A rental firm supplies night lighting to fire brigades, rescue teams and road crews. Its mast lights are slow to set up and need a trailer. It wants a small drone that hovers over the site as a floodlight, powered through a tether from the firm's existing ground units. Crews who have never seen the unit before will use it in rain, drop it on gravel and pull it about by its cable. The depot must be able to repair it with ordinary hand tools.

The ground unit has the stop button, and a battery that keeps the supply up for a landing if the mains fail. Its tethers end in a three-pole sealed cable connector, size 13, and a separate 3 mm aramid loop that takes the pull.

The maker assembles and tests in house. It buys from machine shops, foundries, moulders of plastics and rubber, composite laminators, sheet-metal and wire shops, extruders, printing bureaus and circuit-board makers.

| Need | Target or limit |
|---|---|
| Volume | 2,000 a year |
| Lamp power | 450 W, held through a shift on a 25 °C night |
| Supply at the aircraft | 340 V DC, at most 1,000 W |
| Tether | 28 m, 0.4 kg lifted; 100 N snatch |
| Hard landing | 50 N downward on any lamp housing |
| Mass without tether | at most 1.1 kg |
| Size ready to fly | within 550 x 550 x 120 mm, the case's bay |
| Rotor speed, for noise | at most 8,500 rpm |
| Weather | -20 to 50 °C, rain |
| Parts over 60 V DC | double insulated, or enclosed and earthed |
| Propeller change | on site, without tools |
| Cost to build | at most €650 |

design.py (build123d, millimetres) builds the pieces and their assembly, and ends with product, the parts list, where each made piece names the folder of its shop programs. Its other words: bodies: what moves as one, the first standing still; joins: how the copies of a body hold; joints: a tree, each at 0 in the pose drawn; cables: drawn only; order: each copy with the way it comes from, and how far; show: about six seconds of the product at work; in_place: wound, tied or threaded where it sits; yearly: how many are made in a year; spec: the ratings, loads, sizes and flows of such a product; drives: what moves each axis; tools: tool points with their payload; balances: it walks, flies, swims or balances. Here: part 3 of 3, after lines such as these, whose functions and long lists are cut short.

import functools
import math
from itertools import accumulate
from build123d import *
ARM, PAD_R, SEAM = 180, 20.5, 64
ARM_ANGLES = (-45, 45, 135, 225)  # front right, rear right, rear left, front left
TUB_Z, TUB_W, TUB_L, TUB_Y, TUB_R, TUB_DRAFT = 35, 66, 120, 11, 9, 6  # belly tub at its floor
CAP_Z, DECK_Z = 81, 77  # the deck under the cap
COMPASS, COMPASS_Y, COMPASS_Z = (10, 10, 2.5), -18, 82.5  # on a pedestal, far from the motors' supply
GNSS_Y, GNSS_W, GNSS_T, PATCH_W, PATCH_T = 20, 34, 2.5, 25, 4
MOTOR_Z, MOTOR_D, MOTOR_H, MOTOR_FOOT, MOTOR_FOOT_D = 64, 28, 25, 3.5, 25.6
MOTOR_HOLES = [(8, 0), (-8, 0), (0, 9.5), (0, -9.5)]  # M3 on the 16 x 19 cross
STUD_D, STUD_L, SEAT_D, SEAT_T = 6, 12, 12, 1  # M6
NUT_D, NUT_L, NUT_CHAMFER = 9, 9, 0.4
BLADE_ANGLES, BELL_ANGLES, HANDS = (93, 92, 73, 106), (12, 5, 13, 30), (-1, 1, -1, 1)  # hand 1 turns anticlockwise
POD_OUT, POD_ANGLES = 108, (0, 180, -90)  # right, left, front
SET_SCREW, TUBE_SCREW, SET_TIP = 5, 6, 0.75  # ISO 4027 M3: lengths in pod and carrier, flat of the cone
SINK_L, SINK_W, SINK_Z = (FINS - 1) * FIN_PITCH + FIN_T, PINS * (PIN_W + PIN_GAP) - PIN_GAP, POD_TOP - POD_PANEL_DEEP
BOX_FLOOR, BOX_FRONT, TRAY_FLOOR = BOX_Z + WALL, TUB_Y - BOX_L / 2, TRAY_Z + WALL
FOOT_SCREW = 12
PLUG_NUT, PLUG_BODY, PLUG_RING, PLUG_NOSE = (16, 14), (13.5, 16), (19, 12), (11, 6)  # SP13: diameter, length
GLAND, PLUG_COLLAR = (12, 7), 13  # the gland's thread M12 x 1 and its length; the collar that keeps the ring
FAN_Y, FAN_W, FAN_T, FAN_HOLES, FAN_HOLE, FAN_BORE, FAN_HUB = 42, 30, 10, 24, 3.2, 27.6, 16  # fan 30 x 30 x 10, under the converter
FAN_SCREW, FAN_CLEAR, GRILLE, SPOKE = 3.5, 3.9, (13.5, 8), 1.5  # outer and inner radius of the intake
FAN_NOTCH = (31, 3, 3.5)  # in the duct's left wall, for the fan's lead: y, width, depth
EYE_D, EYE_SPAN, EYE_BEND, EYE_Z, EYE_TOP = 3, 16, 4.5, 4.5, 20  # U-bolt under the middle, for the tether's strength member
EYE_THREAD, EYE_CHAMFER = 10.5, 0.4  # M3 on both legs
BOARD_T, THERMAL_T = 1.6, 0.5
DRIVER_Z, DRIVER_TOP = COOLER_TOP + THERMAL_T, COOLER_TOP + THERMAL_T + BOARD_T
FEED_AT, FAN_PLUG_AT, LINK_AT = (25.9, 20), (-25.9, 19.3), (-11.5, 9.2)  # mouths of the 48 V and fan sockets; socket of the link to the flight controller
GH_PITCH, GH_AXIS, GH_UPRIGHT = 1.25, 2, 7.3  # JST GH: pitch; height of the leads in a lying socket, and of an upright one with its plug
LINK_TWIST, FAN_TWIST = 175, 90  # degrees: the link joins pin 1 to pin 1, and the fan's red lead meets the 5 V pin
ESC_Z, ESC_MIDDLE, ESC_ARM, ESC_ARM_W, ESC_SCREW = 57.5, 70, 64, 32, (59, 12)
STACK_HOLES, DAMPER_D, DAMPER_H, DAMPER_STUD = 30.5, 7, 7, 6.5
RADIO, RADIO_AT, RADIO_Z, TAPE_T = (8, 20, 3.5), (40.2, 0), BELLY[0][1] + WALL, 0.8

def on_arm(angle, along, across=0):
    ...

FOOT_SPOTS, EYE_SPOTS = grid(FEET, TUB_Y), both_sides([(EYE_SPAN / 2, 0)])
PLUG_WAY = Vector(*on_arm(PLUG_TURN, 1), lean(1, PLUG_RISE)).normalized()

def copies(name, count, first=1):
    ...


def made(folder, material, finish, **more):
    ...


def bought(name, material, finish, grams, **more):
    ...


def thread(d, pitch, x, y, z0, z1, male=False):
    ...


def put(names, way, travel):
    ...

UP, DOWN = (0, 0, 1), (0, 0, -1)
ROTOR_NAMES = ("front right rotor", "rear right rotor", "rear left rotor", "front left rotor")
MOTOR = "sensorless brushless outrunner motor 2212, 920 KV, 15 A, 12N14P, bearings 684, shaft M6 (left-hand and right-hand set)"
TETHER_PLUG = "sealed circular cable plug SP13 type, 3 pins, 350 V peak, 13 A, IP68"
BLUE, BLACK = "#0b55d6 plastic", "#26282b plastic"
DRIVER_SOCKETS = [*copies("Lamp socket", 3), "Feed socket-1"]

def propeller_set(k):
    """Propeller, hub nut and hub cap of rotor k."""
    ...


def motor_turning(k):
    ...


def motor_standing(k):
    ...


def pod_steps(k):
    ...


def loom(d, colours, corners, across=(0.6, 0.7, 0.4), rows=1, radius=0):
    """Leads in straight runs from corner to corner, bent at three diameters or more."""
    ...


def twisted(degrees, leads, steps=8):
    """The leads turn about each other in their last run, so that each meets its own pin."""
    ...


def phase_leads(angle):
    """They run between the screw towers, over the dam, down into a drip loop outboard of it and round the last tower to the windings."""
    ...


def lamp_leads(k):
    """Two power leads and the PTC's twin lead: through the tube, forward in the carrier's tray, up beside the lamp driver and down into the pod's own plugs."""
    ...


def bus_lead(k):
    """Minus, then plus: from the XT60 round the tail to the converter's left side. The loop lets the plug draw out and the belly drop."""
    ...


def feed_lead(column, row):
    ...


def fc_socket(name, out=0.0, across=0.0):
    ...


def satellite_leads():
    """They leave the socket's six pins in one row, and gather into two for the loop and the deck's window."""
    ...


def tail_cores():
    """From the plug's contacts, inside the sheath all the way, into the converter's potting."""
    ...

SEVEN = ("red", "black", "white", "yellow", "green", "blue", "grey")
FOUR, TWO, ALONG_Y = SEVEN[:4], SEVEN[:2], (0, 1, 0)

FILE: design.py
cables = [
    *tail_cores(),
    *[lead for k in range(2) for lead in bus_lead(k)],
    *[lead for column in range(2) for row in range(2) for lead in feed_lead(column, row)],
    *[lead for angle in ARM_ANGLES for lead in phase_leads(angle)],
    *[lead for k in range(3) for lead in lamp_leads(k)],
    *loom(0.9, SEVEN, [*[(0, y, ESC_Z + BOARD_T + GH_AXIS) for y in (0.9 - ESC_MIDDLE / 2, fc_socket("speed", 21)[1])], fc_socket("speed", 21), fc_socket("speed")], (1, 0, 0)),
    *twisted(LINK_TWIST, loom(0.9, SEVEN[:5], [(*LINK_AT, DRIVER_TOP + GH_UPRIGHT), (*LINK_AT, 51), (-30, 4, 51), (-46, 0, 54), fc_socket("belly", 24), fc_socket("belly")],
                              ALONG_Y, radius=4)),
    *satellite_leads(),
    *loom(0.9, FOUR, [(-COMPASS[0] / 2, COMPASS_Y, COMPASS_Z + 1), (-11, COMPASS_Y, COMPASS_Z), (-11, -6, DECK_Z + 1.6), (-11, GNSS_Y - GNSS_W / 2, DECK_Z + 1.6)], ALONG_Y, 2, 3.5),
    *loom(0.9, FOUR, [fc_socket("radio"), fc_socket("radio", 24), (RADIO_AT[0], 4, RADIO_Z + 12), (RADIO_AT[0], 4, RADIO_Z + TAPE_T + RADIO[2])], ALONG_Y, radius=4),
    *twisted(FAN_TWIST, loom(0.9, TWO, [(-FAN_W / 2 - 0.5, FAN_NOTCH[0], BOX_FLOOR + FAN_T - 1), (-FAN_W / 2 - 0.5, FAN_NOTCH[0], TUB_Z - 1.5), (FAN_PLUG_AT[0], FAN_NOTCH[0], TUB_Z - 1.5),
                                        (FAN_PLUG_AT[0], FAN_NOTCH[0], DRIVER_TOP + GH_AXIS), (*FAN_PLUG_AT, DRIVER_TOP + GH_AXIS)], ALONG_Y, radius=3.4)),
]

product = {
    "name": "Tethered lighting quadcopter drone, 450 W",
    "yearly": 2000,
    "pieces": {
        "Lower shell": made("lower_shell", "PC-ABS V0", BLUE),
        "Upper shell": made("upper_shell", "PC-ABS V0", BLACK),
        "Cap": made("cap", "ASA", "#0f66e6 plastic"),
        "Cap gasket": made("cap_gasket", "foam", "black rubber"),  # closed-cell EPDM, sticky on one side
        "Antenna cover": made("antenna_cover", "ASA", "#ece9df plastic"),
        "Shield": made("shield", "copper", "copper"),
        "Propeller CW": made("propeller_cw", "PA6-GF30", "#34373c plastic"),
        "Propeller CCW": made("propeller_ccw", "PA6-GF30", "#34373c plastic"),
        # The clockwise rotors' shafts and nuts are left-handed, so that running tightens them; the threads listed here have no hand
        "Left-hand hub nut": made("hub_nut_left", "brass C360", "brass", threads=[thread(STUD_D, 1, 0, 0, 0, NUT_L)]),
        "Right-hand hub nut": made("hub_nut_right", "brass C360", "brass", threads=[thread(STUD_D, 1, 0, 0, 0, NUT_L)]),
        "Blue hub cap": made("hub_cap", "aluminium 6061-T6", "#1a86e0 anodised"),
        "Silver hub cap": made("hub_cap", "aluminium 6061-T6", "aluminium"),
        "Pod body": made("pod_body", "aluminium A380", "#222325 paint"),
        "Bezel": made("bezel", "aluminium A380", "#222325 paint"),
        "Heat sink": made("heat_sink", "aluminium 6063-T6", "black anodised"),
        "Lens gasket": made("lens_gasket", "silicone", "black rubber"),
        "Side tube": made("side_tube", "aluminium 6061-T6", "black anodised"),
        "Front tube": made("front_tube", "aluminium 6061-T6", "black anodised"),
        "Carrier": made("carrier", "PA6-GF30 V0", "#18191a plastic"),
        "Foot": made("foot", "PA6-GF30", "#18191a plastic"),
        "Foot pad": made("foot_pad", "rubber EPDM", "#4a4a4c plastic"),
        "Tail clamp": made("tail_clamp", "PA6-GF30 V0", "#18191a plastic"),
        "Plug sleeve": made("plug_sleeve", "rubber EPDM", "black rubber", flexible=True),  # an insulating grade
        "Tether eye": made("tether_eye", "stainless steel 304", "steel", threads=[thread(EYE_D, 0.5, x, y, EYE_TOP, EYE_TOP - EYE_THREAD, male=True) for x, y in EYE_SPOTS]),
        "Cooler": made("cooler", "aluminium 6063-T6", "black anodised"),
        "Lamp driver board": made("lamp_driver", "FR4", "green"),
        "Speed controller board": made("speed_controller", "FR4", "black"),
        "Flight controller board": made("flight_controller", "FR4", "black"),
        "Motor base": bought(MOTOR, "aluminium 7075", "aluminium", 4.6, threads=[thread(3, 0.5, x, y, 0, MOTOR_FOOT) for x, y in MOTOR_HOLES]),
        "Motor stator": bought(MOTOR, "silicon steel", "dark steel", 13),
        "Motor coils": bought(MOTOR, "copper", "copper", 7.5),
        "Motor bearing outer ring": bought(MOTOR, "bearing steel", "steel", 0.7),
        "Motor bearing inner ring": bought(MOTOR, "bearing steel", "steel", 0.3),
        "Motor magnet ring": bought(MOTOR, "steel with 14 neodymium magnets", "#a9aaac paint", 17),
        "Motor bell": bought(MOTOR, "aluminium 7075", "#b9babc paint", 3.6),
        "Motor shaft": bought(MOTOR, "stainless steel 420", "steel", 5.2, threads=[thread(STUD_D, 1, 0, 0, MOTOR_H, MOTOR_H + STUD_L, male=True)]),
        "Motor shaft clip": bought(MOTOR, "spring steel", "blackened steel", 0.1),
        # LED arrays and converter lie on a film of thermal paste that isn't drawn
        "LED array": bought("chip-on-board LED array 36 V 150 W, 6500 K, copper core, with PTC thermistor 470 ohm 65 C", "copper", "#f3e04a plastic", 6),
        "Lens": bought("chemically toughened glass pane 42 x 30 x 1.1", "glass", "clear", 3.4),
        "Lead potting": bought("neutral-cure silicone sealant, 200 C", "silicone", "grey rubber", 0.05),
        "Converter": bought("potted isolated DC-DC converter 52 x 43 x 14, 340 V in through a 5 A fuse, 15 V 45 A (65 A for 10 s) and 48 V 10 A out on flying leads, with bleed resistors",
                            "aluminium", "black plastic", 97),
        "Converter lock washer": bought("spring lock washer M3, DIN 127 B, 3.1 x 6.2 x 0.8", "spring steel", "zinc steel", 0.1),
        "Thermal pad": bought("insulating thermal pad 43 x 46 x 0.5, 3 W/mK", "silicone", "grey rubber", 2.3),
        "Fan": bought("axial fan 30 x 30 x 10, 5 V, 12 m3/h, 140 Pa, 2.5 W, coated against spray", "PBT", "black plastic", 9),
        "Lamp socket": bought("upright header Molex Nano-Fit 105309, 2 ways, 8 A", "LCP", "black plastic", 0.3),
        "Lamp plug": bought("latching receptacle Molex Nano-Fit 105307, 2 ways, 8 A", "PA66", "white plastic", 0.3),
        "Feed socket": bought("right-angle header Molex Nano-Fit 105314, 4 ways, 6.5 A a way", "LCP", "black plastic", 0.6),
        "Feed plug": bought("latching receptacle Molex Nano-Fit 105308, 4 ways, 6.5 A a way", "PA66", "white plastic", 0.5),
        "Bus socket": bought("board connector XT60PW-M, 45 A, 60 A peak", "PA66", "yellow plastic", 3.5),
        "Bus plug": bought("cable connector XT60-F, 45 A, 60 A peak", "PA66", "yellow plastic", 3.4),
        "Satellite receiver": bought("GNSS receiver module with 25 mm patch antenna, 5 V 0.3 W", "ceramic", "#c9b79c plastic", 15),
        "Compass": bought("three-axis compass module 10 x 10, I2C, 5 V 0.01 W", "FR4", "green plastic", 0.4),
        "Barometer foam": bought("open-cell foam pad 7 x 7 x 3 with a sticky rim", "foam", "grey rubber", 0.01),
        "Radio": bought("2.4 GHz command radio module, 5 V 0.3 W", "FR4", "green plastic", 1.5),
        "Foam tape": bought("double-sided foam tape 8 x 20 x 0.8", "foam", "grey rubber", 0.1),
        "Damper": bought("rubber vibration damper 7 x 7, M3 stud and tapped hole", "silicone", "#d8452c plastic", 0.9,
                         threads=[thread(3, 0.5, 0, 0, 0, -DAMPER_STUD, male=True), thread(3, 0.5, 0, 0, DAMPER_H, DAMPER_H - 5)]),
        "Tail cable": bought("rubber-sheathed cable 3 x 0.5 mm2, 6.5 mm, 600 V", "rubber", "black rubber", 9.5, flexible=True),
        "Plug body": bought(TETHER_PLUG, "PA66", "#18191a plastic", 6, threads=[thread(GLAND[0], 1, 0, 0, PLUG_NUT[1], PLUG_NUT[1] - GLAND[1] + 1, male=True)]),
        "Plug contact": bought(TETHER_PLUG, "brass, gold plated", "gold", 0.3),
        "Plug gland nut": bought(TETHER_PLUG, "PA66", "#1476ee plastic", 2, threads=[thread(GLAND[0], 1, 0, 0, PLUG_NUT[1], PLUG_NUT[1] - GLAND[1])]),
        "Plug coupling ring": bought(TETHER_PLUG, "PA66", "#1476ee plastic", 2),
        "Grommet": bought("rubber grommet for a 10 mm hole, 10 x 6, 1 mm panel", "rubber", "black rubber", 0.7, flexible=True),
        **{name: {"bought": "INSERT M3x4"} for name in ("Insert", "Converter insert")},
        **{name: {"bought": "ISO10511 M3"} for name in ("Damper nut", "Eye lock nut")},
        "Eye nut": {"bought": "ISO4035 M3"},
        "Eye washer": {"bought": "ISO7089 M3"},
        "Fan screw": {"bought": f"TAPPING {FAN_SCREW}x9.5"},
        **{name: {"bought": "TAPPING 2.2x9.5"} for name in ("Driver screw", "Board screw")},
        **{name: {"bought": "TAPPING 2.2x8"} for name in ("Shell screw", "Clamp screw")},
        "Cap screw": {"bought": "TAPPING 2.2x6.5"},
        "Converter screw": {"bought": "ISO7045 M3x10"},
        # Screws that touch plastics have a nylon patch, as liquid thread lock cracks PC-ABS; those in the hot pods have thread lock.
        **{name: {"bought": "ISO7045 M3x6 with nylon patch"} for name in ("Motor screw", "Damper screw")},
        "Foot screw": {"bought": f"ISO7045 M3x{FOOT_SCREW} with nylon patch"},
        "Tube screw": bought(f"cone point set screw ISO 4027 M3 x {TUBE_SCREW} with nylon patch", "steel", "zinc steel", 0.3, threads=[thread(3, 0.5, 0, 0, 0, -TUBE_SCREW, male=True)]),
        "Bezel screw": {"bought": "ISO7045 M2x5 with thread lock"},
        "LED screw": {"bought": "ISO7045 M2x6 with thread lock"},
        "Pod set screw": bought(f"cone point set screw ISO 4027 M3 x {SET_SCREW} with thread lock", "steel", "zinc steel", 0.2, threads=[thread(3, 0.5, 0, 0, 0, -SET_SCREW, male=True)]),
    },

    "bodies": {"airframe": ["Lower shell-1"], **{name: motor_turning(k) + propeller_set(k) for k, name in enumerate(ROTOR_NAMES)}},
    "joins": [
        *[[propeller_set(k)[0], other, how] for k in range(4) for other, how in zip(propeller_set(k)[1:], ("overmould", "press"))],
        *[[name, host, "press"] for kind, host in (("Insert", "Lower shell-1"), ("Converter insert", "Carrier-1")) for name in copies(kind, 4)],  # knurled and melted in
        *[[f"Foot pad-{k}", f"Foot-{k}", "press"] for k in range(1, 5)],
        *[[f"{name}-{k}", f"Pod body-{k}", "glue"] for k in (1, 2, 3) for name in ("Heat sink", "Lead potting")],  # silicone, heat-conducting under the sink: it seals the LED's room
        ["Antenna cover-1", "Cap-1", "glue"], ["Cap gasket-1", "Upper shell-1", "glue"],
        ["Shield-1", "Upper shell-1", "glue"], ["Satellite receiver-1", "Shield-1", "glue"], ["Compass-1", "Upper shell-1", "glue"],  # double-sided film
        ["Foam tape-1", "Lower shell-1", "glue"], ["Radio-1", "Foam tape-1", "glue"], ["Barometer foam-1", "Flight controller board-1", "glue"],
        ["Tail clamp-1", "Tail cable-1", "clamp"], ["Plug gland nut-1", "Tail cable-1", "clamp"], ["Plug sleeve-1", "Plug body-1", "press"],
        ["Tail cable-1", "Converter-1", "glue"],  # potted in with the converter
        *[[name, "Lamp driver board-1", "solder"] for name in DRIVER_SOCKETS], ["Bus socket-1", "Speed controller board-1", "solder"],
        *[[name.replace("socket", "plug"), name, "snap"] for name in DRIVER_SOCKETS], ["Bus plug-1", "Bus socket-1", "press"],
    ],
    "joints": [{"name": name, "type": "hinge", "on": "airframe", "moves": name, "at": [*on_arm(a, ARM), MOTOR_Z], "axis": [0, 0, 1]} for name, a in zip(ROTOR_NAMES, ARM_ANGLES)],
    "drives": [{"joint": name, "by": [f"Motor stator-{k + 1}", f"Motor magnet ring-{k + 1}"], "rated": 0.08, "peak": 0.13, "speed": 8500 * 6} for k, name in enumerate(ROTOR_NAMES)],
    "balances": True,
    "cables": cables,
    "order": [
        {"put": ["Lower shell-1"]}, put(copies("Insert", 4), DOWN, 10),
        *[put(motor_standing(k) + motor_turning(k), UP, 20) for k in range(4)], put(copies("Motor screw", 16), DOWN, 15),
        put("Foam tape-1", UP, 40), put("Radio-1", UP, 40),
        *[pod_steps(k) for k in range(3)],
        {"group": "eye", "steps": [{"put": ["Tether eye-1"]}, put(copies("Eye nut", 2), UP, 12)]},
        {"group": "driver", "steps": [{"put": ["Lamp driver board-1"]}, put(DRIVER_SOCKETS, UP, 10)]},
        {"group": "belly", "steps": [  # wired and tested on the bench
            {"put": ["Carrier-1"]}, put(copies("Converter insert", 4), UP, 10), put("Fan-1", UP, 30), put(copies("Fan screw", 4), DOWN, 10),
            put("@eye", DOWN, 15), put(copies("Eye washer", 2), UP, 30), put(copies("Eye lock nut", 2), UP, 30),
            put("Grommet-1", (0, -1, 0), 20), put("Cooler-1", UP, 30),  # the grommet is folded to go in
            {"put": ["Tail cable-1"], "in_place": "threaded"}, put("Converter-1", UP, 30),  # the tail is fed through cooler and grommet as both go down
            *[put(copies(f"Converter {name}", 4), UP, 25) for name in ("lock washer", "screw")],
            put(["Plug body-1", "Plug gland nut-1", "Plug coupling ring-1", *copies("Plug contact", 3)], PLUG_WAY, 20),
            put("Plug sleeve-1", PLUG_WAY, 40),  # stretched over the coupling ring
            put("Tail clamp-1", UP, 30), put(copies("Clamp screw", 2), UP, 30),
            put("Thermal pad-1", UP, 20), put("@driver", UP, 20), put(copies("Driver screw", 4), UP, 20), put("Feed plug-1", ALONG_Y, 10),
            *[put(f"@pod {k + 1}", (*on_arm(a, 1), 0), 15) for k, a in enumerate(POD_ANGLES)], put(copies("Tube screw", 3), DOWN, 12), put(copies("Lamp plug", 3), UP, 10)]},
        put("@belly", DOWN, 60), put(copies("Foot", 4), DOWN, 15), put(copies("Foot screw", 4), DOWN, 40), put(copies("Foot pad", 4), DOWN, 10),
        {"group": "stack", "steps": [
            {"put": ["Speed controller board-1"]}, put("Bus socket-1", UP, 10), put(copies("Damper", 4), UP, 10), put(copies("Damper nut", 4), DOWN, 10),
            put("Flight controller board-1", UP, 10), put(copies("Damper screw", 4), UP, 10), put("Barometer foam-1", UP, 10)]},
        put("@stack", UP, 30), put(copies("Board screw", 4), UP, 30), put("Bus plug-1", ALONG_Y, 10),
        {"group": "top", "steps": [
            {"put": ["Upper shell-1"]}, put("Shield-1", UP, 10), put("Satellite receiver-1", UP, 10), put("Compass-1", UP, 10), put("Cap gasket-1", UP, 10),
            put("Cap-1", UP, 15), put(copies("Cap screw", 4), DOWN, 25), put("Antenna cover-1", UP, 10)]},
        put("@top", UP, 50), put(copies("Shell screw", 16), DOWN, 30),
        *[{"group": f"propeller {k + 1}", "steps": [{"put": [propeller_set(k)[1]]}, put(propeller_set(k)[0], UP, 20), put(propeller_set(k)[2], UP, 10)]} for k in range(4)],
        *[put(f"@propeller {k + 1}", UP, 20) for k in range(4)],
    ],
    "show": [
        {"move": {name: 180 * hand for name, hand in zip(ROTOR_NAMES, HANDS)}, "seconds": 1, "steady": True},
        {"move": {name: 900 * hand for name, hand in zip(ROTOR_NAMES, HANDS)}, "seconds": 1.5, "steady": True},
        {"move": {name: 4320 * hand for name, hand in zip(ROTOR_NAMES, HANDS)}, "light": True, "seconds": 3.5, "steady": True},
    ],
    "tools": [{"on": "Tether eye-1", "at": [0, 0, EYE_Z], "payload_kg": 0.4}],  # 28 m of tether
    "spec": {"size": [None, None, 106], "grams": 920, "volts": 340, "watts": 1000, "use": "outdoor", "celsius": [-20, 50], "rpm": 8500,
             "loads": [{"on": "Tether eye-1", "newtons": 100, "way": list(DOWN), "at": [0, 0, EYE_Z + EYE_D / 2]},  # a snatch of the tether
                       *[{"on": f"Pod body-{k + 1}", "newtons": 50, "way": list(DOWN), "at": [*on_arm(a, POD_OUT), SINK_Z]} for k, a in enumerate(POD_ANGLES)]]},  # a hard landing
}
